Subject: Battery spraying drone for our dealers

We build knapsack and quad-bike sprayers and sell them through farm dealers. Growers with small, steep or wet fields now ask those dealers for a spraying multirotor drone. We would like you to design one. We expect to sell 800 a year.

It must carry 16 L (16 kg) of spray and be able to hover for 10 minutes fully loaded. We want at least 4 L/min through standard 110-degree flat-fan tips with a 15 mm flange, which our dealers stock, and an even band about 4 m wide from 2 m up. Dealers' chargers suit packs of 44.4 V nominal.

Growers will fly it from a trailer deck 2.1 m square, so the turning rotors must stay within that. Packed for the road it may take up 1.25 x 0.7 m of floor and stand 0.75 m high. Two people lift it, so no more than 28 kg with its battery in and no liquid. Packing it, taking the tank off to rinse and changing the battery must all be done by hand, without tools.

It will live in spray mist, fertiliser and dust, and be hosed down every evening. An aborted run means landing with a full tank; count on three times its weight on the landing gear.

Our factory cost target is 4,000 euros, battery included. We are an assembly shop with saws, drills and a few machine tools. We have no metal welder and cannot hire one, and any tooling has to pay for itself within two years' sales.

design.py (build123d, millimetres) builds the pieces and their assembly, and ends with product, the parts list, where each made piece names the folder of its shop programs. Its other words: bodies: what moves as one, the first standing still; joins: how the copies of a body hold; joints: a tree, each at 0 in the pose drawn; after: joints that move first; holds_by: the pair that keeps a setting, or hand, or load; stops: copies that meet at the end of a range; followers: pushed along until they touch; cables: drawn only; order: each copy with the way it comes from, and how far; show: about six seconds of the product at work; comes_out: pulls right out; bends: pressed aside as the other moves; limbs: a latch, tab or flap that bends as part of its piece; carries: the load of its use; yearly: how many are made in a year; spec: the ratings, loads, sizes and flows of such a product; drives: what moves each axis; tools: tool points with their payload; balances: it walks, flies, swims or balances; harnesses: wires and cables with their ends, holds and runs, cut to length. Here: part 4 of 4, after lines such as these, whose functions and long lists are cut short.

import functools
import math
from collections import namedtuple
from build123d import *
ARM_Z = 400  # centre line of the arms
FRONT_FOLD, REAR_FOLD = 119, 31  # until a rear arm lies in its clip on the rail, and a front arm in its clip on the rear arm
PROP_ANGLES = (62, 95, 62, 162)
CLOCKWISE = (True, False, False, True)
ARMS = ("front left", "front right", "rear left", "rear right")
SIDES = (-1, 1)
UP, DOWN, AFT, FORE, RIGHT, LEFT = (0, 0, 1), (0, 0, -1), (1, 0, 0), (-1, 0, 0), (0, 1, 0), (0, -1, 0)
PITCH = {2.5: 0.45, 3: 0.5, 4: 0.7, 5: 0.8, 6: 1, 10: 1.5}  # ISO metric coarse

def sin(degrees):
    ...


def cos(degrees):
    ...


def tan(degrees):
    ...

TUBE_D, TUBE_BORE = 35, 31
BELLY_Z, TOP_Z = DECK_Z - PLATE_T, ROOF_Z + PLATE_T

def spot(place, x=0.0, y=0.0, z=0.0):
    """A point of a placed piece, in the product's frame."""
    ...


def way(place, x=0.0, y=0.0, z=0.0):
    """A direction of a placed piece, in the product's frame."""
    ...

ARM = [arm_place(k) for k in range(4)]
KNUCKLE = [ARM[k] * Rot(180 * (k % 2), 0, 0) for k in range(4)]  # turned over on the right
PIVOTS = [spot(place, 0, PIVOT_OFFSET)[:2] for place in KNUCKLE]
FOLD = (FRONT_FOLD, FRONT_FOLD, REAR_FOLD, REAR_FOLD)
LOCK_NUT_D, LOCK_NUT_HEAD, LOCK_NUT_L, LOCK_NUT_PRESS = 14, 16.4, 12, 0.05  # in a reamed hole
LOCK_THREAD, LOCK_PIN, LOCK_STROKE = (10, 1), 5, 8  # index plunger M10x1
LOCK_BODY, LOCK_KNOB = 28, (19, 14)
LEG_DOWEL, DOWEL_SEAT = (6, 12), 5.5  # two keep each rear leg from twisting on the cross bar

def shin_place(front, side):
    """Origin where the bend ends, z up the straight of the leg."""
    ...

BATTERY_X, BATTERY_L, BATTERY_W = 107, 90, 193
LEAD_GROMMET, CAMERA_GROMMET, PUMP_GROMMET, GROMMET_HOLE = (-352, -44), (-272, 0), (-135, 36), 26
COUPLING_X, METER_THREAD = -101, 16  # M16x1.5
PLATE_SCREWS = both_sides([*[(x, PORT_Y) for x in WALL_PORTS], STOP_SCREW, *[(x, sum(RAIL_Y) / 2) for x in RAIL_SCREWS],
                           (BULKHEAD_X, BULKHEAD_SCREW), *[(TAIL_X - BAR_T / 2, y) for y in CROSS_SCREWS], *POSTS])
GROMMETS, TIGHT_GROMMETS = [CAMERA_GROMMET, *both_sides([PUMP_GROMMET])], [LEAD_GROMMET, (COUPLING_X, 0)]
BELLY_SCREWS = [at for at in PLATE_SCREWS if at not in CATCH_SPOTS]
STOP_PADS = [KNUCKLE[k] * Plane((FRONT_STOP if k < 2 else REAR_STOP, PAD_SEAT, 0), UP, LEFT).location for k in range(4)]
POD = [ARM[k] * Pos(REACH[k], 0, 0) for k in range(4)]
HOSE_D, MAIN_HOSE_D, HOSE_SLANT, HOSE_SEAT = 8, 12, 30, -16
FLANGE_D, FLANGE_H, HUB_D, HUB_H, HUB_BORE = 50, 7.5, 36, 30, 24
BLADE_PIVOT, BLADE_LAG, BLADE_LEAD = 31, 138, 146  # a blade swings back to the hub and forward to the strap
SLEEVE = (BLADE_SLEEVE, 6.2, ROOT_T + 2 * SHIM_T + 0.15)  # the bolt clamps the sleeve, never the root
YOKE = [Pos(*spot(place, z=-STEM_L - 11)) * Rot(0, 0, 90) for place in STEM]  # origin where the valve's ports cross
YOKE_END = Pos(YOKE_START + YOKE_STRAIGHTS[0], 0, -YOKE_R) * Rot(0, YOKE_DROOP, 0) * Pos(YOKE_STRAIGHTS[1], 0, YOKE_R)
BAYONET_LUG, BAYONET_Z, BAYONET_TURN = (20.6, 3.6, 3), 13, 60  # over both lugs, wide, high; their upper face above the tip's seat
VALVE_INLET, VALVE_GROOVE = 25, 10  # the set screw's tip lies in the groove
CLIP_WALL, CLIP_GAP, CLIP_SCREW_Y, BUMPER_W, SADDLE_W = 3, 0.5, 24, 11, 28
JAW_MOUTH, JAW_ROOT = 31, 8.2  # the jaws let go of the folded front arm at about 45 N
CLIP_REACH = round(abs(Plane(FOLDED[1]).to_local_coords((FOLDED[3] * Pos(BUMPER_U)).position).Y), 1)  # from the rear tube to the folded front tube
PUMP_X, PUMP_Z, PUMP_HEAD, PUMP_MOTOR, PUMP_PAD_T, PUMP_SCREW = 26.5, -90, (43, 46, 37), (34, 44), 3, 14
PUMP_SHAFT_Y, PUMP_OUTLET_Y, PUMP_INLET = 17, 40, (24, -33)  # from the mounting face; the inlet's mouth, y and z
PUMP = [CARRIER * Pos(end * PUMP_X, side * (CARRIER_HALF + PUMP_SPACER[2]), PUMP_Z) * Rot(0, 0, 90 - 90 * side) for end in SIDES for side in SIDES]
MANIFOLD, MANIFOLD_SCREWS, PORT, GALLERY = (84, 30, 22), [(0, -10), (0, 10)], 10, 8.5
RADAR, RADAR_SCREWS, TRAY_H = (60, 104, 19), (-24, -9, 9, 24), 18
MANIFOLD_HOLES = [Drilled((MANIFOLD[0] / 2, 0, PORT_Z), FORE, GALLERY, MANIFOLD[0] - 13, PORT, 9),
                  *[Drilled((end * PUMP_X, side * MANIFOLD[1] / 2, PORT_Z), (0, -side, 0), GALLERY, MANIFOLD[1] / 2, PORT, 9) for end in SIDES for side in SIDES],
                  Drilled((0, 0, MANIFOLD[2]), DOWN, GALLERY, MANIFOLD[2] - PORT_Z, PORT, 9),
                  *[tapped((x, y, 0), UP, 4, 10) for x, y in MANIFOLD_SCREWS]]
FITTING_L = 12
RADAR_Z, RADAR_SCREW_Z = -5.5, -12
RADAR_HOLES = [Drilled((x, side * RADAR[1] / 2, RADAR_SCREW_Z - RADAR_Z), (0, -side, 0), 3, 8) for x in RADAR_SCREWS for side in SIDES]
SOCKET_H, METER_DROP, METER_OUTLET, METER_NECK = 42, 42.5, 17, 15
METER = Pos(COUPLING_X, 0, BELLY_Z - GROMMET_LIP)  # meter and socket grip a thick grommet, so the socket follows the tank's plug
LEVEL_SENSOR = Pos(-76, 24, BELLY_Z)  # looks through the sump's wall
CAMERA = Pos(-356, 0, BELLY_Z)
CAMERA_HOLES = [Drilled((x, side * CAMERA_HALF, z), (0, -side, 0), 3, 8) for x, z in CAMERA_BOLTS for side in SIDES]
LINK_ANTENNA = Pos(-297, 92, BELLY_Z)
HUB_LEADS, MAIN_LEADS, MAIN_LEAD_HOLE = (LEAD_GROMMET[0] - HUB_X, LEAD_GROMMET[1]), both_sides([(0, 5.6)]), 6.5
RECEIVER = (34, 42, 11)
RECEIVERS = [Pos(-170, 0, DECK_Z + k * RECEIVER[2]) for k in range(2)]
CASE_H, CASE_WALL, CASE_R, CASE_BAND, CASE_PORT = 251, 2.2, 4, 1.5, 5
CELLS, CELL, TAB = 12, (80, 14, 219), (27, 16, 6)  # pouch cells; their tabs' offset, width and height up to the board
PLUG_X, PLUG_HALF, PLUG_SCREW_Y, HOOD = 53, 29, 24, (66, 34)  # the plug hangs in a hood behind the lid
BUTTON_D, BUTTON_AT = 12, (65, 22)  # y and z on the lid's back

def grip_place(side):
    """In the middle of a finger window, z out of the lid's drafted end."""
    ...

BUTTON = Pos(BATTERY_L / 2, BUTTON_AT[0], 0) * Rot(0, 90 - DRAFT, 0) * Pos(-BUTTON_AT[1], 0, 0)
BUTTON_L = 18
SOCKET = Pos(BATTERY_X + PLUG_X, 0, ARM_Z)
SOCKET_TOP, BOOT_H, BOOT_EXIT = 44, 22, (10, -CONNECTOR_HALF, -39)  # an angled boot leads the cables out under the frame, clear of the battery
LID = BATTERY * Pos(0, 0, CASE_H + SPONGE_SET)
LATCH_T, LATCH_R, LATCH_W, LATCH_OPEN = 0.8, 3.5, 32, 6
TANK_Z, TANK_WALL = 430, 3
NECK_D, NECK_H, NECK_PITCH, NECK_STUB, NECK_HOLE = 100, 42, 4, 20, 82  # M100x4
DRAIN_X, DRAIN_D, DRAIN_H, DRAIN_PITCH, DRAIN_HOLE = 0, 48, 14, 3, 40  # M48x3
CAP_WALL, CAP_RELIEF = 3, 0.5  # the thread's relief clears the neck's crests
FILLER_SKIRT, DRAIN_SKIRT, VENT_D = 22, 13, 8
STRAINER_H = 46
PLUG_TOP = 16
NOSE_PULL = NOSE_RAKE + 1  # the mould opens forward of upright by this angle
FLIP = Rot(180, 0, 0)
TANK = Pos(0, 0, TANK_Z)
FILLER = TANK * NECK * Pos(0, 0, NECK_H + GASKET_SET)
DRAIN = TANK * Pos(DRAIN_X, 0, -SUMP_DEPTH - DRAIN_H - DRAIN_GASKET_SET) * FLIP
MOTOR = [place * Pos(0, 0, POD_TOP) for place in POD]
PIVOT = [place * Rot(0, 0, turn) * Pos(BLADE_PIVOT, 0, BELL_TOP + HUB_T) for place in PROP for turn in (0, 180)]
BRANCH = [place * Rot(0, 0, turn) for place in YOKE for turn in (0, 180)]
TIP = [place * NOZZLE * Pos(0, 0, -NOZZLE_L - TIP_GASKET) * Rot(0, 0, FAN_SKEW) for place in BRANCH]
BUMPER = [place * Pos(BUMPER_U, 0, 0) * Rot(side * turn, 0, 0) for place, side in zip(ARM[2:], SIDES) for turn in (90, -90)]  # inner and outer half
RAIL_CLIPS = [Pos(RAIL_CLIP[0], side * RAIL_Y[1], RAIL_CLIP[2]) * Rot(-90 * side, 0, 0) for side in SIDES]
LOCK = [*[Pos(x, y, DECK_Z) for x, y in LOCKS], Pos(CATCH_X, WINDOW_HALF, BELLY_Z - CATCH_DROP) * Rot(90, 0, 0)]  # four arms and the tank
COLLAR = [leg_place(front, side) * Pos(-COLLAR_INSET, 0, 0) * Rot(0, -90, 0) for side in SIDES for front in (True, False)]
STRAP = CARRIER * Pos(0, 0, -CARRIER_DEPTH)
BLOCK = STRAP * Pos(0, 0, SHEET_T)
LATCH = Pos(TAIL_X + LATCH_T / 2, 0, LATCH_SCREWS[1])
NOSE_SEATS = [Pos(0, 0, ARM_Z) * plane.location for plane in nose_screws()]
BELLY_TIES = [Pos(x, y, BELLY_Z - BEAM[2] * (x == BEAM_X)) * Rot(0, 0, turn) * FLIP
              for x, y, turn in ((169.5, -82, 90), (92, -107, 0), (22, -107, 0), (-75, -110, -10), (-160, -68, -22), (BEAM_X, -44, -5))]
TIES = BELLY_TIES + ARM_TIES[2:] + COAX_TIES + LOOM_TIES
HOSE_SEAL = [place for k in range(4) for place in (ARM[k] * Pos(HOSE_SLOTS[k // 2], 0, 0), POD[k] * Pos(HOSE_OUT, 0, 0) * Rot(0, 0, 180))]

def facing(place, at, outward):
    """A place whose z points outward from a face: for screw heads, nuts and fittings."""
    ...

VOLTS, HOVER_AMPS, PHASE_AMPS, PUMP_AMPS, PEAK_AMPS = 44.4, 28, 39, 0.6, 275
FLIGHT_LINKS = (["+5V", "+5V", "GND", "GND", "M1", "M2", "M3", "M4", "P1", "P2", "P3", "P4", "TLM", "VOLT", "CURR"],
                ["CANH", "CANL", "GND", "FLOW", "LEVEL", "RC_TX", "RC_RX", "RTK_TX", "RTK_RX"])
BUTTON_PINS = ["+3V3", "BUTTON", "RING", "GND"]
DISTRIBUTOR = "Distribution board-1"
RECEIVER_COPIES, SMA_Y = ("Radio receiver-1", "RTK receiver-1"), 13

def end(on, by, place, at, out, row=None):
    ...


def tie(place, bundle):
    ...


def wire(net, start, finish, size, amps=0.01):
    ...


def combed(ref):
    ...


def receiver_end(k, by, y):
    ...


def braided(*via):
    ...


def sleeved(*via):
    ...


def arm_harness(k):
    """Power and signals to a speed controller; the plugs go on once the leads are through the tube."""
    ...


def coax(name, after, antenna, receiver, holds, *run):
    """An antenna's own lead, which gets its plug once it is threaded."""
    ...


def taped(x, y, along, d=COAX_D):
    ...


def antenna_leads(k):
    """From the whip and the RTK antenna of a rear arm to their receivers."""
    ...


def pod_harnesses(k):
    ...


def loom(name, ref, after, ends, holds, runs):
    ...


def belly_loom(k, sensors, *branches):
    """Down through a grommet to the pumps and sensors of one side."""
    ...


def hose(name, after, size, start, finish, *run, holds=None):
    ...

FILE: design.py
def spray_hoses(k):
    """From the manifold to a pump, and from there to its nozzles: a draw wire pulls it through the arm's open slots, and the slit seals follow."""
    port = MANIFOLD_HOLES[k + 1]
    seals = {name: {"by": f"Hose seal-{j + 1}", "at": spot(HOSE_SEAL[j], z=HOSE_SEAT), "along": way(HOSE_SEAL[j], 1, 0, tan(HOSE_SLANT)), "after": f"Hose seal-{j + 1}"}
             for j, name in enumerate(("in", "out"), 2 * k)}
    loop, inside = ((130, 350), (170, 580))[k // 2]
    return [hose(f"{ARMS[k]} feed hose", "@manifold", HOSE_D,
                 end(f"Outlet fitting-{k + 1}", "fitting", facing(BLOCK, port.at, -Vector(port.along)), (0, 0, FITTING_L), UP),
                 end(f"Pump-{k + 1}", "fitting", PUMP[k], (0, *PUMP_INLET), LEFT), 95),
            hose(f"{ARMS[k]} spray hose", f"@{ARMS[k]} arm", HOSE_D, end(f"Pump-{k + 1}", "fitting", PUMP[k], (0, PUMP_OUTLET_Y - 1, PUMP_HEAD[2] / 2 + 4), UP),
                 {**end(f"Anti-drip valve-{k + 1}", "fitting", YOKE[k], (0, 0, VALVE_INLET), UP), "after": f"Anti-drip valve-{k + 1}"},
                 loop, "in", inside, spot(ARM[k], 110, 0, -10), spot(POD[k], -130, 0, -10), "out", 93, spot(POD[k], -32, 0, -46), holds=seals)]


def battery_wires(start, finish):
    return [wire("VBAT", f"{start}.1", f"{finish}.1", "AWG4", 4 * HOVER_AMPS + 3), wire("BAT-", f"{start}.2", f"{finish}.2", "AWG4", 4 * HOVER_AMPS + 3),
            *[wire(net, f"{start}.{pin}", f"{finish}.{pin}", "AWG26") for pin, net in enumerate(("CANH", "CANL"), 3)]]


def solder_cups(on, place):
    """The back of the battery's plug or socket, z outward."""
    cups = [*MAIN_LEADS, (-4, 0), (4, 0)]
    return {**end(on, "solder", place, (0, 0, 0), UP), "pins": {str(pin): spot(place, x, y) for pin, (x, y) in enumerate(cups, 1)}}


HARNESSES = [
    {"name": "battery leads", "after": "@distributor",
     "ends": {"socket": solder_cups("Battery socket-1", SOCKET * Pos(*BOOT_EXIT) * Rot(90, 0, 0)), "hub": {"board": DISTRIBUTOR, "ref": "J1", "out": DOWN}},
     "holds": {f"tie {n}": tie(place, 17) for n, place in enumerate(BELLY_TIES, 1)},
     "runs": [braided("socket", 64, "tie 1", 104, [150, -115, 361], "tie 2", 70, "tie 3", 98, "tie 4", 99, "tie 5", 83, "tie 6", 150, [-324, -47, 346], "hub")],
     "wires": battery_wires("socket", "hub")},
    # board and plug are soldered to their leads on the bench; the lid comes down over the plug afterwards
    {"name": "pack leads", "after": "Battery plug-1",
     "ends": {"plug": solder_cups("Battery plug-1", LID * Pos(PLUG_X - 6, 0, 12) * Rot(0, -90, 0)),
              "board": {"board": "Battery board-1", "ref": "J1", "out": UP, "after": "Battery board-1"}},
     "runs": [["board", 72, "plug"]], "wires": battery_wires("board", "plug")},
    {"name": "button leads", "after": "Battery plug-1",
     "ends": {"button": end("Power button-1", "lead", LID * BUTTON, (0, 0, -BUTTON_L), DOWN, RIGHT), "board": {"board": "Battery board-1", "ref": "J2"}},
     "runs": [{"via": ["board", 150, spot(LID, -18, 40, 2), spot(LID, 0, 64, 18), "button"], "cover": "twisted"}],
     "wires": [wire(net, f"board.{pin}", f"button.{pin}", "AWG26") for pin, net in enumerate(BUTTON_PINS, 1)]},
    *[harness for k in range(4) for harness in (arm_harness(k), *pod_harnesses(k), *spray_hoses(k))],
    *[{"name": f"flight link {k + 1}", "after": "@flight controller",
       "ends": {"hub": {"board": DISTRIBUTOR, "ref": f"J{k + 10}"}, "pilot": {"board": "Flight board-1", "ref": f"J{k + 1}"}}, "holds": {"comb": combed(f"J{k + 10}")},
       "runs": [{"via": ["hub", 50, "comb", 105, [-299, SIDES[k] * 36, 425], [-293, SIDES[k] * 24, 464], "pilot"], "cover": "twisted"}],
       "wires": [wire(net, f"hub.{pin}", f"pilot.{pin}", "AWG28", 0.15 if net in ("+5V", "GND") else 0.01) for pin, net in enumerate(nets, 1)]}
      for k, nets in enumerate(FLIGHT_LINKS)],
    belly_loom(0, {"radar": end("Terrain radar-1", "M8 4", STRAP, (RADAR[0] / 2, -30, RADAR_Z - RADAR[2] / 2), AFT, RIGHT)},
               sleeved("fork", 160, [-92, -31, 255], "radar")),
    belly_loom(1, {"flow": end("Flow meter-1", "lead", METER, (0, 13, -METER_DROP), RIGHT, AFT),
                   "level": end("Level sensor-1", "lead", LEVEL_SENSOR, (-4, 0, -26), FORE, RIGHT)},
               sleeved("fork", 60, "flow"), sleeved("fork", 65, "level")),
    loom("receivers", "J14", "@distributor",
         {"radio": {**receiver_end(0, "M5 4", -5), "keyed": "labelled"}, "rtk": {**receiver_end(1, "M5 4", -5), "keyed": "labelled"}},
         {"fork": {"at": [-242, -5, 394], "along": AFT}},
         [{"via": ["hub", 37, "comb", 75, "fork"], "cover": "twisted"}, ["fork", 35, "radio"], ["fork", 32, "rtk"]]),
    {"name": "camera", "after": "Camera-1", "ends": {"camera": end("Camera-1", "lead", CAMERA, (13.5, 0, -37), (1, 0, 0.2)), "radio": receiver_end(0, "M5 3", 5)},
     "holds": {"deck": taped(-236, 6, AFT, 3)},
     "runs": [["camera", 135, [-295, 0, 343], [*CAMERA_GROMMET, BELLY_Z], [-256, 4, 384], "deck", 26, "radio"]],
     "cables": [{"kind": "3x0.14 screened cable", "d": 3, "from": "camera", "to": "radio",
                 "cores": [["+5V", "1", "1", "red", 0.4], ["VIDEO", "2", "2", "yellow", 0.01], ["GND", "3", "3", "black", 0.4]]}]},
    coax("link antenna", "Link antenna-1", end("Link antenna-1", "lead", LINK_ANTENNA, (3, 0, 8), AFT),
         end(RECEIVER_COPIES[0], "SMA", RECEIVERS[0], (0, RECEIVER[1] / 2, RECEIVER[2] / 2), RIGHT),
         {"deck": taped(-258, 64, [1, -0.4, 0])}, 49, "deck", 110, [-220, 60, 379], [-190, 64, 380]),
    *antenna_leads(2), *antenna_leads(3),
    hose("suction hose", "Strainer-1", MAIN_HOSE_D, end("Strainer-1", "fitting", DRAIN * FLIP, (0, 0, STRAINER_H), UP),
         {**end("Tank coupling-1", "fitting", TANK, (COUPLING_X, 0, PLUG_TOP), UP), "after": "Tank coupling-1"}, 400, spot(TANK, -50, 0, 103)),
    hose("meter hose", "@manifold", MAIN_HOSE_D, end("Flow meter-1", "fitting", METER, (-METER_OUTLET, 0, -METER_DROP), FORE),
         end("Inlet fitting-1", "fitting", BLOCK, (0, 0, MANIFOLD[2] + FITTING_L), UP), 82),
]


# ---------------------------------------------------------------- product
BLACK, GREY, BLUE, WHITE = "#1b1d20", "#8d969e", "#0aa0e6", "#f1efe8"
ANODISED = BLACK + " anodised aluminium"
RPM = 6  # degrees a second
OUTRUNNER = "frameless brushless outrunner motor 8424, 100 rpm/V, 48 V 1700 W (3000 W for 30 s)"
PLUNGER = "spring index plunger M10x1, hardened 5 mm pin, 8 mm stroke"


def made(material, finish, *names, **words):
    return {name: {"folder": name.lower().replace(" ", "_"), "material": material, "finish": finish, **words} for name in names}


def standard(size, *names, grade=304):
    return {name: {"bought": size, "material": f"stainless steel {grade}", "finish": "stainless steel"} for name in names}


def unit(name, what, material, finish, grams, **words):
    return {name: {"bought": what, "material": material, "finish": finish, "grams": grams, **words}}


def thread(male, d, pitch, start, end):
    return {"male": male, "d": d, "pitch": pitch, "from": list(start), "to": list(end)}


def sockets(holes):
    return [thread(False, hole.d, PITCH[hole.d], hole.at, Vector(hole.at) + Vector(hole.along) * hole.depth) for hole in holes]


def of(name, k=0, each=1):
    """The copies of a piece that belong to arm, side or unit k."""
    return [f"{name}-{k * each + n + 1}" for n in range(each)]


def every(name, count):
    return of(name, 0, count)


def put(copies, source=UP, travel=30, **words):
    return {"put": [copies] if isinstance(copies, str) else copies, "from": list(source), "travel": travel, **words}


def group(name, first, *steps):
    return {"group": name, "steps": [{"put": [first]}, *steps]}


KNUCKLES = every("Front knuckle", 2) + every("Rear knuckle", 2)
TUBES = every("Front tube", 2) + every("Rear tube", 2)
BLADES = of("Blade CW", 0, 2) + every("Blade CCW", 4) + of("Blade CW", 1, 2)
ON_ARM = {"Hinge bush": 2, "Tube bolt": 2, "Tube bung": 1, "Hose seal": 2, "Motor mount": 1, "Clamp screw": 4, "Controller housing": 1, "Housing screw": 4,
          "Mount dowel": 1, "Housing gasket": 1, "Speed controller": 1, "Controller screw": 4,
          "Heat pad": 1, "Phase seal": 1, "Motor base": 1, "Motor screw": 4, "Stator": 1, "Bearing outer ring": 2, "Lamp housing": 1, "Lamp board": 1, "Lamp lens": 1,
          "Lamp seal": 1,
          "Lamp screw": 2, "Nozzle stem": 1, "Stem screw": 4, "Yoke screw": 1, "Anti-drip valve": 1, "Yoke tube": 2, "Nozzle body": 2, "Tip strainer": 2, "Spray tip": 2,
          "Nozzle cap": 2}  # the nozzle caps twist off to change the tips
ON_REAR_ARM = {"Bumper half": 1, "Arm clip": 1, "Bumper screw": 2, "Antenna saddle": 1, "Whip holder": 1, "Saddle screw": 2, "RTK antenna": 1, "Whip antenna": 1}
ON_ROTOR = {"Magnet ring": 1, "Motor bell": 1, "Motor shaft": 1, "Bearing inner ring": 2, "Bearing spacer": 1, "Shaft retainer": 1, "Shaft screw": 1, "Blade hub": 1,
            "Hub screw": 4,
            "Blade sleeve": 2, "Blade washer": 4, "Blade ring": 2, "Blade strap": 1, "Blade bolt": 2}
IN_BATTERY = {"Battery case": 1, "Battery bumper": 1, "Battery base": 1, "Base screw": 4, "Cell": CELLS, "Cell foam": 4, "Cell liner": 2,
              "Battery board": 1, "Battery lid": 1, "Battery grip": 2, "Lid screw": 4, "Battery plug": 1, "Plug screw": 2,
              "Case gasket": 1, "Battery breather": 1, "Carrying bar": 1, "Bar screw": 4, "Power button": 1, "Button nut": 1}
SPIN = [-1 if clockwise else 1 for clockwise in CLOCKWISE]
TANK_LIFT, BATTERY_LIFT, STOWED_SPLAY = 300, 267, 14
JAWS = {(k, side): f"{ARMS[k]} jaw {j + 1}" for k in range(2) for j, side in enumerate(SIDES)}
TANK_BAR, SPRAY_BAR = 0.04, 3  # the tank is vented


def members(counts, k=0):
    return [copy for name, each in counts.items() for copy in of(name, k, each)]


def blades_stowed(k):
    """The hub stands across its arm, and both blades lie side by side; the front pairs point away from the tank."""
    turn = (POD[k].orientation.Z + 90 - (k < 2) * SIDES[k % 2] * STOWED_SPLAY - PROP_ANGLES[k] + 180) % 360 - 180
    return {f"{ARMS[k]} rotor": round(SPIN[k] * turn), f"{ARMS[k]} blade 1": 90, f"{ARMS[k]} blade 2": -90}


def before_folding(k):
    """A front arm folds after the rear arm of its side."""
    own = {**blades_stowed(k), f"{ARMS[k]} lock": LOCK_STROKE}
    return own if k > 1 else {**before_folding(k + 2), f"{ARMS[k + 2]} fold": REAR_FOLD, **own}


def lock_joint(name, k):
    return {"name": f"{name} lock", "type": "slide", "on": "frame", "moves": f"{name} lock", "at": spot(LOCK[k], z=-LOCK_BODY / 2), "axis": way(LOCK[k], z=-1),
            "range": [0, LOCK_STROKE], "holds_by": [f"Lock body-{k + 1}", f"Lock pin-{k + 1}"]}


def arm_joints(k):
    name, n = ARMS[k], k + 1
    return [lock_joint(name, k),
            {"name": f"{name} fold", "type": "hinge", "on": "frame", "moves": f"{name} arm", "at": [*PIVOTS[k], ARM_Z], "axis": [0, 0, -SIDES[k % 2]],
             "range": [0, FOLD[k]],
             "after": before_folding(k), "holds_by": [f"Lock pin-{n}", KNUCKLES[k]]},
            {"name": f"{name} rotor", "type": "hinge", "on": f"{name} arm", "moves": f"{name} rotor", "at": spot(MOTOR[k], z=HUB_H / 2), "axis": [0, 0, SPIN[k]]},
            *[{"name": f"{name} blade {j + 1}", "type": "hinge", "on": f"{name} rotor", "moves": f"{name} blade {j + 1}",
               "at": spot(PIVOT[2 * k + j], z=SLEEVE[2] / 2), "axis": UP,
               "range": sorted([-SPIN[k] * BLADE_LAG, SPIN[k] * BLADE_LEAD]), "holds_by": [of("Blade ring", k, 2)[j], BLADES[2 * k + j]]} for j in range(2)],
            {"name": f"{name} pump", "type": "hinge", "on": "frame", "moves": f"{name} pump", "at": spot(PUMP[k], 0, PUMP_SHAFT_Y, PUMP_HEAD[2] / 2), "axis": UP}]


def arm_joins(k):
    n = k + 1
    return [[TUBES[k], KNUCKLES[k], "glue"], [f"Motor mount-{n}", TUBES[k], "clamp"], *[[bush, KNUCKLES[k], "press"] for bush in of("Hinge bush", k, 2)],
            *[[rubber, TUBES[k], "press"] for rubber in [f"Tube bung-{n}", *of("Hose seal", k, 2)]],
            [f"Lamp housing-{n}", TUBES[k], "glue"],
            [f"Heat pad-{n}", f"Controller housing-{n}", "glue"], [f"Phase seal-{n}", f"Controller housing-{n}", "press"], [f"Stator-{n}", f"Motor base-{n}", "glue"],
            *[[race, f"Motor base-{n}", "press"] for race in of("Bearing outer ring", k, 2)], [f"Magnet ring-{n}", f"Motor bell-{n}", "glue"],
            [f"Motor shaft-{n}", f"Motor bell-{n}", "press"], [f"Mount dowel-{n}", f"Motor mount-{n}", "press"],
            *[[cap, elbow, "snap"] for cap, elbow in zip(of("Nozzle cap", k, 2), of("Nozzle body", k, 2))],
            # push-in ports with a collet and an O-ring, which let go
            *[[tube, other, "press"] for tube, elbow in zip(of("Yoke tube", k, 2), of("Nozzle body", k, 2)) for other in (f"Anti-drip valve-{n}", elbow)]]


def arm_steps(k):
    """Motor, drive pod and nozzle yoke are built aside, then the arm."""
    name, n, out = ARMS[k], k + 1, way(ARM[k], x=1)
    outer, inner = of("Bearing outer ring", k, 2), of("Bearing inner ring", k, 2)
    rear = [] if k < 2 else [
        *[put(half, way(place, z=1)) for half, place in zip(of("Bumper half", k - 2) + of("Arm clip", k - 2), BUMPER[2 * k - 4:])],
        put(of("Bumper screw", k - 2, 2), way(BUMPER[2 * k - 3], z=1)),
        put(of("Antenna saddle", k - 2)), put(of("Whip holder", k - 2), DOWN), *[put(screw, side) for screw, side in zip(of("Saddle screw", k - 2, 2), (UP, DOWN))],
        put(of("RTK antenna", k - 2)), put(of("Whip antenna", k - 2), DOWN)]
    return [
        group(f"{name} bell", f"Motor bell-{n}", put(f"Motor shaft-{n}", UP, 45), put(f"Magnet ring-{n}", DOWN, 40)),
        group(f"{name} motor", f"Motor base-{n}", put([outer[0], inner[0]], DOWN), put(f"Bearing spacer-{n}"), put([outer[1], inner[1]]),
              put(f"Stator-{n}", UP, 40), put(f"@{name} bell", UP, 45), put(f"Shaft retainer-{n}", DOWN), put(f"Shaft screw-{n}", DOWN)),
        group(f"{name} pod", f"Controller housing-{n}", put(f"Phase seal-{n}", DOWN), put(f"@{name} motor"), put(of("Motor screw", k, 4), DOWN, 40), put(f"Heat pad-{n}", DOWN),
              put(f"Speed controller-{n}", DOWN), put(of("Controller screw", k, 4), DOWN)),
        *[group(f"tip {j + 1}", f"Nozzle cap-{j + 1}", put(f"Spray tip-{j + 1}")) for j in (2 * k, 2 * k + 1)],
        group(f"{name} yoke", f"Anti-drip valve-{n}",
              *[step for j in (2 * k, 2 * k + 1) for step in (put(f"Yoke tube-{j + 1}", way(BRANCH[j], x=1)),
                                                              put(f"Nozzle body-{j + 1}", way(BRANCH[j] * YOKE_END, x=1)))],
              put(of("Tip strainer", k, 2), DOWN),
              *[put(f"@tip {j + 1}", DOWN, turn={"at": spot(TIP[j]), "axis": UP, "angle": BAYONET_TURN}) for j in (2 * k, 2 * k + 1)]),
        group(f"{name} arm", KNUCKLES[k], *[put(bush, side) for bush, side in zip(of("Hinge bush", k, 2), (DOWN, UP))], put(TUBES[k], out, 90),
              put(of("Tube bolt", k, 2), way(KNUCKLE[k], y=-1), 55),
              put(f"Motor mount-{n}", out, 135), put(f"Mount dowel-{n}"), put(of("Clamp screw", k, 4), way(ARM[k], y=-1)),
              put(f"Housing gasket-{n}"), put(f"@{name} pod"), put(of("Housing screw", k, 4), DOWN, 60),
              *[put(of(piece, k, ON_ARM[piece]), out) for piece in ("Lamp board", "Lamp lens", "Lamp seal", "Lamp housing", "Lamp screw")],
              put(f"Nozzle stem-{n}", DOWN), put(of("Stem screw", k, 4), DOWN), put(f"@{name} yoke", DOWN), put(f"Yoke screw-{n}", out), *rear)]


def lock_step(k):
    return put(of("Lock body", k) + of("Lock pin", k), way(LOCK[k], z=-1), 24)


def loop_steps(k):
    """A landing loop is bonded and bolted in a jig, then screwed to the frame."""
    side, n = SIDES[k], k + 1
    return [group(f"loop {n}", f"Skid-{n}", *[put(collar, end, 70) for collar, end in zip(of("Skid collar", k, 2), (FORE, AFT))], put(f"Front leg-{n}", FORE, 70),
                  put(f"Rear leg-{n}", AFT, 70),
                  *[put(f"Skid {piece}-{j + 1}", way(COLLAR[j], x=end), 50) for j in (2 * k, 2 * k + 1) for piece, end in (("bolt", 1), ("nut", -1))],
                  put(f"Front spigot-{n}", way(shin_place(True, side), z=1), 50), put(f"Rear spigot-{n}", way(shin_place(False, side), z=1), 50),
                  put(of("Leg dowel", k, 2), FORE)),
            {"put": [f"@loop {n}"], "path": [[LEG_DOWEL[1] - DOWEL_SEAT + 1, 0, 0], [0, 0, -70]]},
            {"put": of("Rear leg screw", k, 2), "path": [[-45, 0, 0], [0, -side * 30, 0], [0, 0, 40]]}, put(of("Front leg screw", k, 3), UP, 60)]


product = {
    "name": "Four-rotor crop sprayer, 16 L",
    "yearly": 800,
    "pieces": {
        **made("aluminium 7075-T6", ANODISED, "Bottom plate"),
        **made("aluminium 6061-T6", ANODISED, "Top plate", "Bulkhead", "Cross bar", "Frame post", "Front knuckle", "Rear knuckle", "Front leg", "Rear leg",
               "Front spigot", "Rear spigot", "Skid", "Motor base", "Motor bell", "Blade hub", "Blade strap", "Flight tray", "Leg beam"),
        **made("aluminium 6063-T6", ANODISED, "Side wall", "Arm stop", "Left rail", "Right rail", "Motor mount", "Flight lid", "Lock bracket"),
        **made("aluminium 6063-T6", GREY + " paint", "Battery case", "Carrying bar"),
        **made("aluminium 5052-H32", ANODISED, "Pump carrier", "Radar tray", "Camera bracket", "Cheek bracket", "Nose tab"),
        **made("aluminium A380", BLACK + " paint", "Controller housing"),
        **made("stainless steel 303", "stainless steel", "Motor shaft", "Bearing spacer", "Shaft retainer", "Blade sleeve"),
        **made("stainless steel 303", "stainless steel", "Lock nut", threads=[thread(False, *LOCK_THREAD, (0, 0, -LOCK_NUT_L), (0, 0, 0))]),
        **made("stainless steel 420", "stainless steel", "Hinge pin"),
        **made("stainless spring steel 301", "stainless steel", "Battery latch", flexible=True),
        **made("PA6-GF30", BLACK + " plastic", "Blade CW", "Blade CCW", "Left guide", "Right guide"),
        **made("PA6-GF30", BLACK + " plastic", "Lamp housing", "Nozzle stem", "Bumper half", "Arm clip", "Antenna saddle", "Whip holder"),
        **made("rubber EPDM", "black rubber", "Skid collar", "Tank pad", "Stop pad", "Pump pad", "Battery bumper", "Housing gasket", "Lead comb"),
        **made("foam", "black foam", "Case gasket", "Cover gasket"),
        **made("rubber FKM", "black rubber", "Filler gasket", "Drain gasket"),
        **made("foam", "dark grey foam", "Cell foam", "Cell liner", "Flight pad", "Flight seal"),
        **made("PC", "#19e063 clear plastic", "Lamp lens"),
        **made("stainless steel 304", BLACK + " paint", "Yoke tube"),
        **made("acetal (POM)", BLUE + " plastic", "Nozzle cap"),
        **made("acetal (POM)", BLACK + " plastic", "Manifold"),
        **made("ASA", BLUE + " plastic", "Nose"),
        **made("PC-ABS V0", GREY + " plastic", "Battery base", "Battery lid"),
        **made("PC-ABS V0", BLACK + " plastic", "Battery grip", "Board cover"),
        **made("HDPE", WHITE + " plastic", "Tank"),
        **made("HDPE", WHITE + " plastic", "Filler neck", threads=[thread(True, NECK_D, NECK_PITCH, (0, 0, NECK_H - NECK_STUB), (0, 0, 0))]),
        **made("HDPE", WHITE + " plastic", "Drain neck", threads=[thread(True, DRAIN_D, DRAIN_PITCH, (0, 0, DRAIN_H), (0, 0, 0))]),
        **made("PP", WHITE + " plastic", "Filler cap", threads=[thread(False, NECK_D, NECK_PITCH, (0, 0, -FILLER_SKIRT), (0, 0, -1))]),
        **made("PP", WHITE + " plastic", "Drain cap", threads=[thread(False, DRAIN_D, DRAIN_PITCH, (0, 0, -DRAIN_SKIRT), (0, 0, -1))]),
        **made("FR4", "green", "Speed controller", "Lamp board", "Distribution board", "Flight board", "Battery board"),

        **standard("ISO7380 M3x6", "Cheek screw", "Controller screw", "Board screw"),
        **standard("ISO7380 M3x8", "Lamp screw", "Stem screw", "Camera screw", "Tab screw", "Nose screw", "Latch screw"),
        **standard("ISO7380 M3x10", "Base screw", "Lid screw", "Cover screw"), **standard("ISO7380 M3x16", "Flight screw"),
        **standard("ISO7380 M4x8", "Carrier screw", "Bracket screw", "Bar screw"), **standard("ISO7380 M4x10", "Belly screw", "Roof screw", "Stop screw", "Clip screw"),
        **standard("ISO7380 M4x12", "Hub screw", "Manifold screw", "Lock bracket screw"), **standard("ISO7380 M4x14", "Socket screw"),
        **standard("ISO7380 M4x45", "Tube bolt"), **standard("ISO7380 M5x10", "Pin screw", "Shaft screw"), **standard("ISO7380 M6x20", "Blade bolt", "Rear leg screw"),
        **standard("ISO4762 M3x8", "Radar screw"), **standard("ISO4762 M3x10", "Pump screw", "Housing screw"), **standard("ISO4762 M4x18", "Clamp screw"),
        **standard("ISO4762 M4x35", "Skid bolt"), **standard("ISO10642 M4x10", "Motor screw"), **standard("ISO10642 M5x20", "Front leg screw"),
        **standard("TAPPING 2.2x9.5", "Yoke screw"), **standard("TAPPING 2.9x9.5", "Plug screw"), **standard("TAPPING 2.9x13", "Bumper screw", "Saddle screw"),
        **standard("TAPPING 4.2x13", "Guide screw"), **standard("ISO10511 M4", "Skid nut", "Clip nut"),
        **standard("ISO7089 M3", "Cheek washer"), **standard("ISO7089 M5", "Pin washer"),
        **standard("ISO2338 6x12", "Leg dowel"), **standard("ISO2338 4x8", "Mount dowel"),
        **standard("CLINCH M3", "Nose nut"),

        # hardened, to clinch in 7075
        **standard("CLINCH M3", "Tab nut", "Cover nut", grade=420), **standard("CLINCH M4", "Deck nut", grade=420), **standard("CLINCH M6", "Antenna nut", grade=420),
        **standard("STANDOFF M3x12", "Standoff", grade=420),
        "Bearing outer ring": {"bought": "BEARING 6001"}, "Bearing inner ring": {"bought": "BEARING 6001"}, "Lamp seal": {"bought": "ORING 28x1.5"},
        "Blade ring": {"bought": "ORING 16x2", "material": "rubber FKM"},

        **unit("Front tube", "roll-wrapped carbon fibre tube 35 x 31, cut and slotted", "carbon fibre", "#202226 plastic", 175),
        **unit("Rear tube", "roll-wrapped carbon fibre tube 35 x 31, cut long and slotted", "carbon fibre", "#202226 plastic", 245),
        **unit("Blade washer", "PTFE shim washer 24 x 10.2 x 1", "PTFE", "white plastic", 0.8),
        **unit("Hinge bush", "flanged bronze-backed PTFE plain bearing 8 x 10 x 10, 250 MPa at rest", "phosphor bronze", "bronze", 2.7),
        **unit("Lock body", PLUNGER, "stainless steel 303", "stainless steel", 14, threads=[thread(True, *LOCK_THREAD, (0, 0, 0), (0, 0, -LOCK_NUT_L))]),
        **unit("Lock pin", PLUNGER, "stainless steel 420", BLACK + " plastic", 9),  # its knob is plastic
        **unit("Rail clip", "plastic-coated spring steel tool clip for 35 mm tube", "spring steel", BLACK + " plastic", 9, flexible=True),
        **unit("Stator", OUTRUNNER, "copper", "copper", 570),  # steel laminations with copper coils
        **unit("Magnet ring", OUTRUNNER, "steel", BLACK + " paint", 290),  # with NdFeB magnets
        **unit("Heat pad", "insulating thermal gap pad 1.5 mm, 6 W/mK", "silicone", "grey rubber", 3),
        **unit("Phase seal", "silicone lead bush 13 mm", "silicone", "black rubber", 0.3),
        **unit("Tube bung", "slit cable bung for a 31 mm bore", "rubber EPDM", "black rubber", 5),
        **unit("Hose seal", "slit oval grommet with a slanted bore, for 8 mm hose", "rubber EPDM", "black rubber", 1.5),
        **unit("Grommet", "rubber grommet for a 26 mm hole", "rubber EPDM", "black rubber", 2),
        **unit("Tight grommet", "rubber grommet for a 26 mm hole, 16 mm bore", "rubber EPDM", "black rubber", 3),
        **unit("Socket grommet", "flanged rubber grommet for a 10 mm hole", "rubber EPDM", "black rubber", 0.6),
        **unit("Socket washer", "large washer ISO 7093, 4.3 x 12", "stainless steel 304", "stainless steel", 0.8),
        **unit("Socket sleeve", "aluminium spacer M4, 6 x 6", "aluminium", "aluminium", 0.2),
        **unit("Tank bush", "FKM tank grommet for a 24 mm hole, 18 mm bore", "rubber FKM", "black rubber", 3),
        **unit("Power button", "sealed push button M12, IP67, with a lit ring 3 V", "stainless steel 304", "stainless steel", 8,
               threads=[thread(True, BUTTON_D, 0.75, (0, 0, 0), (0, 0, -10))]),
        **unit("Button nut", "panel nut M12x0.75", "stainless steel 304", "stainless steel", 1, threads=[thread(False, BUTTON_D, 0.75, (0, 0, 0), (0, 0, 2.5))]),
        **unit("Tie mount", "adhesive cable tie mount 12.5 mm", "PA6", BLACK + " plastic", 0.3),
        **unit("Cable standoff", "adhesive twist-lock cable standoff 24 mm", "PA6", BLACK + " plastic", 0.8),
        **unit("Anti-drip valve", "anti-drip diaphragm tee 0.5 bar, 12 mm push-in ports", "PA6", BLACK + " plastic", 26),
        **unit("Nozzle body", "elbow nozzle body with bayonet lugs, 12 mm push-in port", "PA6", BLACK + " plastic", 8),
        **unit("Tip strainer", "tip strainer 100 mesh with FKM flange", "PP", "green plastic", 1),
        **unit("Spray tip", "flat fan tip 110-015, 0.6 L/min at 3 bar", "acetal (POM)", "#2f8f4a plastic", 1),
        **unit("RTK antenna", "helical GNSS antenna, 19 mm", "ABS", BLACK + " plastic", 18),
        **unit("Whip antenna", "whip antenna 2.4 GHz", "ABS", BLACK + " plastic", 9),
        **unit("Link antenna", "4G whip antenna with M6 stud", "ABS", BLACK + " plastic", 10, threads=[thread(True, 6, 1, (0, 0, 9), (0, 0, 0))]),
        **unit("Pump", "diaphragm pump with brushless motor and driver, 48 V 25 W, 1.2 L/min at 3 bar", "PA6-GF30", BLACK + " plastic", 175,
               threads=[thread(False, 3, 0.5, (side * PUMP_SCREW, 0, 0), (side * PUMP_SCREW, 7, 0)) for side in SIDES]),
        **unit("Pump rotor", "diaphragm pump with brushless motor and driver, 48 V 25 W, 1.2 L/min at 3 bar", "steel", "steel", 55),
        **unit("Outlet fitting", "push-in fitting M10 to 8 mm hose", "acetal (POM)", BLACK + " plastic", 3, threads=[thread(True, PORT, 1.5, (0, 0, 0), (0, 0, -6))]),
        **unit("Inlet fitting", "push-in fitting M10 to 12 mm hose", "acetal (POM)", BLACK + " plastic", 5, threads=[thread(True, PORT, 1.5, (0, 0, 0), (0, 0, -6))]),
        **unit("Gallery plug", "sealing plug M10", "acetal (POM)", BLACK + " plastic", 2, threads=[thread(True, PORT, 1.5, (0, 0, 0), (0, 0, -6))]),
        **unit("Terrain radar", "terrain radar 24 GHz, CAN, 5 V 2 W", "PC", "#b9bdb8 plastic", 110, threads=sockets(RADAR_HOLES)),
        **unit("Camera", "pilot camera, sealed, 5 V 2 W", "PC", BLACK + " plastic", 60, threads=sockets(CAMERA_HOLES)),
        **unit("Coupling socket", "self-sealing coupling socket 16 mm with FKM seal", "PP", "dark grey plastic", 14,
               threads=[thread(False, METER_THREAD, 1.5, (0, 0, 0), (0, 0, 12))]),
        **unit("Tank coupling", "self-sealing coupling plug 16 mm with a barbed 18 mm shank", "PP", WHITE + " plastic", 9),
        **unit("Flow meter", "turbine flow meter 0.3 to 6 L/min, potted, 5 V", "acetal (POM)", GREY + " plastic", 40,
               threads=[thread(True, METER_THREAD, 1.5, (0, 0, METER_NECK), (0, 0, 0))]),
        **unit("Level sensor", "capacitive level sensor, adhesive, 5 V", "ABS", BLACK + " plastic", 10),
        **unit("Radio receiver", "radio and video link 2.4 GHz, sealed, 5 V 2 W", "aluminium", ANODISED, 35),
        **unit("RTK receiver", "two-antenna RTK receiver, sealed, 5 V 1 W", "aluminium", ANODISED, 35),
        **unit("Pump spacer", "aluminium spacer M3, 6 x 2.5", "aluminium", "aluminium", 0.15),
        **unit("Flight spacer", "nylon spacer M3 x 7.4", "PA6", "white plastic", 0.1),
        **unit("Cell", "lithium polymer pouch cell 3.7 V 28 Ah 15 C", "aluminium", "aluminium", 547),  # only its foil is aluminium
        **unit("Battery plug", "blade battery plug 60 V 200 A (300 A for 60 s) with two data pins", "PA6-GF30", BLACK + " plastic", 50),
        **unit("Battery socket", "blade battery socket 60 V 200 A (300 A for 60 s)", "PA6-GF30", BLACK + " plastic", 110),
        **unit("Battery breather", "self-adhesive vent 7.6 mm, IP67, ePTFE membrane on a PET carrier", "PET", WHITE + " plastic", 0.02),
        **unit("Cap vent", "umbrella vent valve", "silicone", WHITE + " rubber", 1),
        **unit("Strainer", "foot strainer 50 mesh, push-in port for 12 mm hose", "PP", GREY + " plastic", 8),
    },
    "bodies": {
        "frame": ["Bottom plate-1"],
        **{f"{name} lock": of("Lock pin", k) for k, name in enumerate((*ARMS, "tank"))},
        **{f"{name} arm": [KNUCKLES[k], TUBES[k], *members(ON_ARM, k), *(members(ON_REAR_ARM, k - 2) if k > 1 else [])] for k, name in enumerate(ARMS)},
        **{f"{name} rotor": members(ON_ROTOR, k) for k, name in enumerate(ARMS)},
        **{f"{name} blade {j + 1}": [BLADES[2 * k + j]] for k, name in enumerate(ARMS) for j in range(2)},
        **{f"{name} pump": of("Pump rotor", k) for k, name in enumerate(ARMS)},
        "battery": members(IN_BATTERY),
        "tank": ["Tank-1", "Tank bush-1", "Tank coupling-1", "Filler neck-1", "Drain neck-1", "Drain cap-1", "Drain gasket-1", "Strainer-1"],  # the drain cap unscrews
        "cap": ["Filler cap-1", "Filler gasket-1", "Cap vent-1"],
    },
    "joins": [
        *[[copy, "Bottom plate-1", "press"] for copy in [*every("Lock nut", 4), *every("Deck nut", 6), *every("Standoff", 4), *every("Cover nut", 4), "Tab nut-1",
                                                           "Antenna nut-1"]],
        ["Lock nut-5", "Lock bracket-1", "press"], *[[pin, f"Rear spigot-{k + 1}", "press"] for k in range(2) for pin in of("Leg dowel", k, 2)],
        *[[copy, "Bottom plate-1", "glue"] for copy in [*every("Cable standoff", 2), "Level sensor-1", "Radio receiver-1", "Cover gasket-1"]],
        *[[f"Tie mount-{n}", "Leg beam-1" if n == len(BELLY_TIES) else "Bottom plate-1", "glue"] for n in range(1, len(TIES) + 1)],
        *[[copy, "Top plate-1", "glue"] for copy in [*every("Tank pad", 4), "Flight pad-1"]],
        *[[f"Stop pad-{k + 1}", f"Arm stop-{k + 1}" if k < 2 else "Bulkhead-1", "glue"] for k in range(4)],
        ["RTK receiver-1", "Radio receiver-1", "glue"], ["Flight tray-1", "Flight pad-1", "glue"], ["Flight seal-1", "Flight lid-1", "glue"],
        *[[f"{end} spigot-{n}", f"{end} leg-{n}", "glue"] for end in ("Front", "Rear") for n in (1, 2)],
        *[join for k in range(4) for join in arm_joins(k)],
        *[[f"{a}-{n}", f"{b}-{n}", "glue"] for a, b in (("RTK antenna", "Antenna saddle"), ("Whip antenna", "Whip holder")) for n in (1, 2)],
        *[[half, f"Rear tube-{k + 1}", "clamp"] for k in range(2) for half in [*of("Bumper half", k), *of("Arm clip", k), *of("Antenna saddle", k), *of("Whip holder", k)]],
        *[[f"Cell-{n}", f"Cell-{n + 1}", "glue"] for n in range(1, CELLS)], ["Cell foam-1", "Cell-1", "glue"], ["Cell foam-2", f"Cell-{CELLS}", "glue"],
        *[[f"Cell foam-{n + 2}", f"Cell foam-{n}", "glue"] for n in (1, 2)],
        *[[copy, "Battery board-1", "solder"] for copy in every("Cell", CELLS)], *[[copy, "Battery lid-1", "glue"] for copy in every("Battery grip", 2)],
        *[[copy, "Cell-6", "glue"] for copy in every("Cell liner", 2)], ["Battery bumper-1", "Battery case-1", "glue"],  # the liners stick to all twelve cells
        *[[copy, "Battery case-1", "glue"] for copy in ("Battery base-1", "Case gasket-1")], ["Battery breather-1", "Battery base-1", "glue"],
        *[[f"{piece}-1", "Tank-1", "weld"] for piece in ("Filler neck", "Drain neck")], ["Tank coupling-1", "Tank bush-1", "press"], ["Strainer-1", "Drain cap-1", "rests"],
    ],
    "joints": [
        *[joint for k in range(4) for joint in arm_joints(k)],
        lock_joint("tank", 4),
        {"name": "tank", "type": "slide", "on": "frame", "moves": "tank", "at": [0, 0, ARM_Z], "axis": UP, "range": [0, TANK_LIFT], "comes_out": True,
         "after": {"tank lock": LOCK_STROKE}, "holds_by": ["Lock pin-5", "Tank-1"]},
        {"name": "battery", "type": "slide", "on": "frame", "moves": "battery", "at": [BATTERY_X, 0, ARM_Z], "axis": UP, "range": [0, BATTERY_LIFT], "comes_out": True,
         "after": {"tank lock": LOCK_STROKE, "tank": TANK_LIFT, "battery latch": LATCH_OPEN}, "holds_by": "hand"},  # on its way; once seated, the latch locks it
        {"name": "cap", "type": "screw", "on": "tank", "moves": "cap", "at": spot(FILLER), "axis": way(FILLER, z=1), "pitch": NECK_PITCH, "range": [0, 2160],
         "comes_out": True},
    ],
    "stops": [*[{"joint": f"{name} fold", "at": 0, "between": [KNUCKLES[k], f"Stop pad-{k + 1}"]} for k, name in enumerate(ARMS)],
              {"joint": "tank", "at": 0, "between": ["Tank-1", "Tank pad-1"]}, {"joint": "battery", "at": 0, "between": ["Battery lid-1", "Left guide-1"]}],
    "limbs": [{"name": "battery latch", "of": "Battery latch-1", "box": [[-1, -LATCH_W, 4], [15, LATCH_W, 90]], "at": spot(LATCH, z=4), "axis": RIGHT, "range": [0, LATCH_OPEN]},
              *[{"name": name, "of": f"Arm clip-{k + 1}", "range": [0, 6],
                 "box": [[end * BUMPER_W, y, CLIP_REACH + end * 20] for end, y in zip(SIDES, sorted((side * JAW_ROOT, side * 25)))],
                 "at": spot(BUMPER[2 * k + 1], 0, side * JAW_ROOT, CLIP_REACH - TUBE_D / 2), "axis": way(BUMPER[2 * k + 1], x=-side)} for (k, side), name in JAWS.items()]],
    "followers": [{"joint": name, "between": [f"Arm clip-{k + 1}", TUBES[k]], "toward": -1} for (k, _), name in JAWS.items()],
    "bends": [[f"Rail clip-{k + 1}", TUBES[k + 2]] for k in range(2)],
    # A rotor lifts 98 N in hover at 2,820 rpm and 3.7 N m, and 172 N at 3,730 rpm and 6.5 N m (68 A): 1.8 times its share of 40 kg.
    # That takes a fresh pack; one at 44.4 V sags to 40 V under the load, and gives 3,560 rpm and 1.6 times.
    "drives": [*[{"joint": f"{name} rotor", "by": [f"Stator-{k + 1}", f"Magnet ring-{k + 1}"], "rated": 4.5, "peak": 6.5, "speed": 3900 * RPM}
                 for k, name in enumerate(ARMS)],
               *[{"joint": f"{name} pump", "by": [f"Pump-{k + 1}", f"Pump rotor-{k + 1}"], "rated": 0.04, "peak": 0.1, "speed": 4500 * RPM}
                 for k, name in enumerate(ARMS)]],
    "tools": [{"on": "Tank-1", "at": [-16, 0, TANK_Z + 50], "payload_kg": 16}],  # the middle of the liquid
    "balances": True,
    "harnesses": HARNESSES,
    # the cap's tether, without its loop round the handle and its swivel eye under the vent's head
    "cables": [{"d": 1, "finish": WHITE + " plastic",
                "through": [["tank", spot(TANK, 10, 0, 208), UP], ["tank", spot(TANK, 45, 0, 265), AFT], ["cap", spot(FILLER, z=CAP_WALL + 1), [0.4, 0, -0.9]]]}],
    # The skid bolts are shear pins: their lock nuts are run up snug, not tight.
    "order": [
        {"put": ["Bottom plate-1"]}, put(every("Lock nut", 4)), put([*every("Deck nut", 6), "Antenna nut-1", "Tab nut-1"]),
        put(every("Standoff", 4) + every("Cover nut", 4), DOWN), put(every("Grommet", len(GROMMETS)) + every("Tight grommet", len(TIGHT_GROMMETS))),
        put(["Left rail-1", "Right rail-1"]), put([*every("Arm stop", 2), "Bulkhead-1", *every("Frame post", 4)], UP, 60), put([*every("Side wall", 2), "Cross bar-1"], UP, 60),
        put(every("Belly screw", len(BELLY_SCREWS)), DOWN), put(of("Stop screw", 0, 2), LEFT), put(of("Stop screw", 1, 2), RIGHT),
        *[put(f"Stop pad-{k + 1}", way(place, z=1), 20) for k, place in enumerate(STOP_PADS)],
        group("lock bracket", "Lock bracket-1", put("Lock nut-5", LEFT)), put("@lock bracket", DOWN), put(every("Lock bracket screw", 2), DOWN),
        group("socket", "Battery socket-1", put(every("Socket grommet", 2), AFT), put(every("Socket sleeve", 2), FORE)),
        put("@socket", FORE), put(every("Socket washer", 2), FORE), put(every("Socket screw", 2), FORE), put("Battery latch-1", AFT), put(every("Latch screw", 2), AFT),
        put("Leg beam-1", DOWN), *loop_steps(0), *loop_steps(1),
        *[put(f"{piece}-{k + 1}", way(place, z=z), 55) for k, place in enumerate(RAIL_CLIPS) for piece, z in (("Rail clip", 1), ("Clip screw", 1), ("Clip nut", -1))],
        put(every("Tie mount", len(BELLY_TIES)), DOWN), put(every("Tie mount", len(TIES))[len(BELLY_TIES):] + every("Cable standoff", 2), UP, 60), put("Level sensor-1", DOWN),
        put("Flow meter-1", DOWN), put("Coupling socket-1", UP, 60), put("Radio receiver-1", UP, 60), put("RTK receiver-1", UP, 60), put("Link antenna-1", DOWN),
        group("nose tab", "Nose tab-1", put("Nose nut-3", way(NOSE_SEATS[2], z=-1))), put("@nose tab", DOWN), put("Tab screw-1", DOWN),
        put("Cover gasket-1"), group("distributor", DISTRIBUTOR, put("Lead comb-1", AFT)), put("@distributor", UP, 60), put(every("Board screw", 4), UP, 60),
        put("Camera bracket-1", DOWN), put(every("Bracket screw", 2), DOWN, 80), put("Camera-1", DOWN, 60), put(of("Camera screw", 0, 2), LEFT),
              put(of("Camera screw", 1, 2), RIGHT),
        group("manifold", "Manifold-1", put("Gallery plug-1", AFT), put("Inlet fitting-1"), put(["Outlet fitting-1", "Outlet fitting-3"], LEFT),
              put(["Outlet fitting-2", "Outlet fitting-4"], RIGHT)),
        put("Pump carrier-1", DOWN), put(every("Carrier screw", 4), DOWN),
        *[step for k in range(4) for step in (put(of("Pump pad", k), way(PUMP[k], y=1)), put(of("Pump spacer", k, 2), way(PUMP[k], y=1)),
                                              put([*of("Pump", k), *of("Pump rotor", k)], way(PUMP[k], y=1)),
                                              put(of("Pump screw", k, 2), way(PUMP[k], y=-1)))],
        put("@manifold"), put("Radar tray-1", DOWN), put(every("Manifold screw", 2), DOWN), put("Terrain radar-1", DOWN), put(of("Radar screw", 0, 4), LEFT),
              put(of("Radar screw", 1, 4), RIGHT),
        *[step for k, name in enumerate(ARMS)
          for step in (*arm_steps(k), put(f"@{name} arm", UP, 60), put(of("Hose seal", k, 2), DOWN), put(of("Tube bung", k), way(ARM[k], x=-1), 24))],
        # the hinge pins line the top plate up before it is screwed down
        put("Top plate-1", UP, 100), put(every("Hinge pin", 4), UP, 60), put(every("Roof screw", len(PLATE_SCREWS))), put(every("Pin washer", 4), DOWN, 10),
        put(every("Pin screw", 4), DOWN, 14), *map(lock_step, range(4)),
        *[{"put": [copy], "path": [[3, 0, 0], [0, -side * 54, 0], [0, 0, 70]]} for copy, side in zip(("Left guide-1", "Right guide-1"), SIDES)],
        put(of("Guide screw", 0, 3), LEFT, 16), put(of("Guide screw", 1, 3), RIGHT, 16), put(every("Tank pad", 4)),
        group("flight controller", "Flight tray-1", put("Flight board-1"), put(every("Flight spacer", 4)), put("Flight lid-1"), put(every("Flight screw", 4)),
              put("Flight pad-1", DOWN)), put("@flight controller"), put("Flight seal-1"), put("Board cover-1", UP, 45), put(every("Cover screw", 4), UP, 45),
        *[step for k in range(2) for step in (group(f"cheek {k + 1}", f"Cheek bracket-{k + 1}", put(f"Nose nut-{k + 1}", way(NOSE_SEATS[k], z=-1))),
                                              put(f"@cheek {k + 1}"))],
        put(every("Cheek washer", 2)), put(every("Cheek screw", 2)),
        put("Nose-1", (-sin(NOSE_PULL), 0, cos(NOSE_PULL)), 160), *[put(f"Nose screw-{k + 1}", way(place, z=1)) for k, place in enumerate(NOSE_SEATS)],
        group("cell stack", "Cell-1", *[put(f"Cell-{n}", RIGHT) for n in range(2, CELLS + 1)], put("Cell foam-1", LEFT), put("Cell foam-2", RIGHT),
              put("Cell foam-3", LEFT), put("Cell foam-4", RIGHT), put("Cell liner-1", AFT), put("Cell liner-2", FORE), put("Battery board-1")),
        group("battery lid", "Battery lid-1", *[put(f"Battery grip-{k + 1}", way(grip_place(side), z=1)) for k, side in enumerate(SIDES)],
              put("Carrying bar-1"), put(every("Bar screw", 4), DOWN, 55), put("Power button-1", way(BUTTON, z=1)), put("Button nut-1", way(BUTTON, z=-1), 18)),
        group("battery base", "Battery base-1", put("Battery breather-1")),
        group("battery", "Battery case-1", put("Battery bumper-1", FORE), put("@battery base", DOWN), put(every("Base screw", 4), DOWN),
              put("@cell stack", UP, CASE_H + 10), put("Case gasket-1"), put("Battery plug-1"), put("@battery lid", UP, 40), put(every("Lid screw", 4), UP, 60),
              put(every("Plug screw", 2), DOWN)),
        put("@battery", UP, BATTERY_LIFT),
        group("drain cap", "Drain cap-1", put("Drain gasket-1")),
        group("filler cap", "Filler cap-1", put("Cap vent-1", way(FILLER, z=1)), put("Filler gasket-1", way(FILLER, z=-1))),
        group("tank", "Tank-1", put(["Tank bush-1", "Drain neck-1"], DOWN), put("Filler neck-1", way(FILLER, z=1)), put("Tank coupling-1", DOWN), put("Strainer-1", DOWN, 60),
              put("@drain cap", DOWN), put("@filler cap", way(FILLER, z=1))),
        put("@tank", UP, TANK_LIFT), lock_step(4),
        put(every("Blade hub", 4)), put(every("Hub screw", 16)), put(every("Blade sleeve", 8)), put(every("Blade washer", 16)[::2]), put(BLADES),
        put(every("Blade ring", 8)), put(every("Blade washer", 16)[1::2]),
        put(every("Blade strap", 4)), put(every("Blade bolt", 8)),
    ],
    "show": [
        {"light": True, "seconds": 0.3},
        {"move": {f"{name} {what}": 1800 for name in ARMS for what in ("rotor", "pump")}, "seconds": 3.2, "steady": True},
        {"move": {joint: angle + 2160 * joint.endswith("rotor") for k in range(4) for joint, angle in blades_stowed(k).items()}, "seconds": 1},
        {"move": {f"{name} lock": LOCK_STROKE for name in ARMS}, "seconds": 0.4},
        {"move": {f"{name} fold": REAR_FOLD for name in ARMS[2:]}, "seconds": 0.7},
        {"move": {f"{name} fold": FRONT_FOLD for name in ARMS[:2]}, "seconds": 1.2},
    ],
    "carries": [{"on": ["Tank-1"], "newtons": 160}],
    "spec": {"grams": 23600,
             "volts": VOLTS, "watts": 5100, "run_hours": 0.17,
             "loads": [{"in": "Tank-1", "bar": TANK_BAR}],
             "flows": [{"of": "water", "bar": TANK_BAR, "in": spot(TANK, COUPLING_X, 0, PLUG_TOP - 2),
                        "out": spot(METER, 2 - METER_OUTLET, 0, -METER_DROP), "bore": 6},
                       {"of": "water", "bar": SPRAY_BAR, "in": spot(YOKE[0], z=VALVE_INLET - 2), "out": spot(TIP[0], z=-2), "bore": 3}]},
}
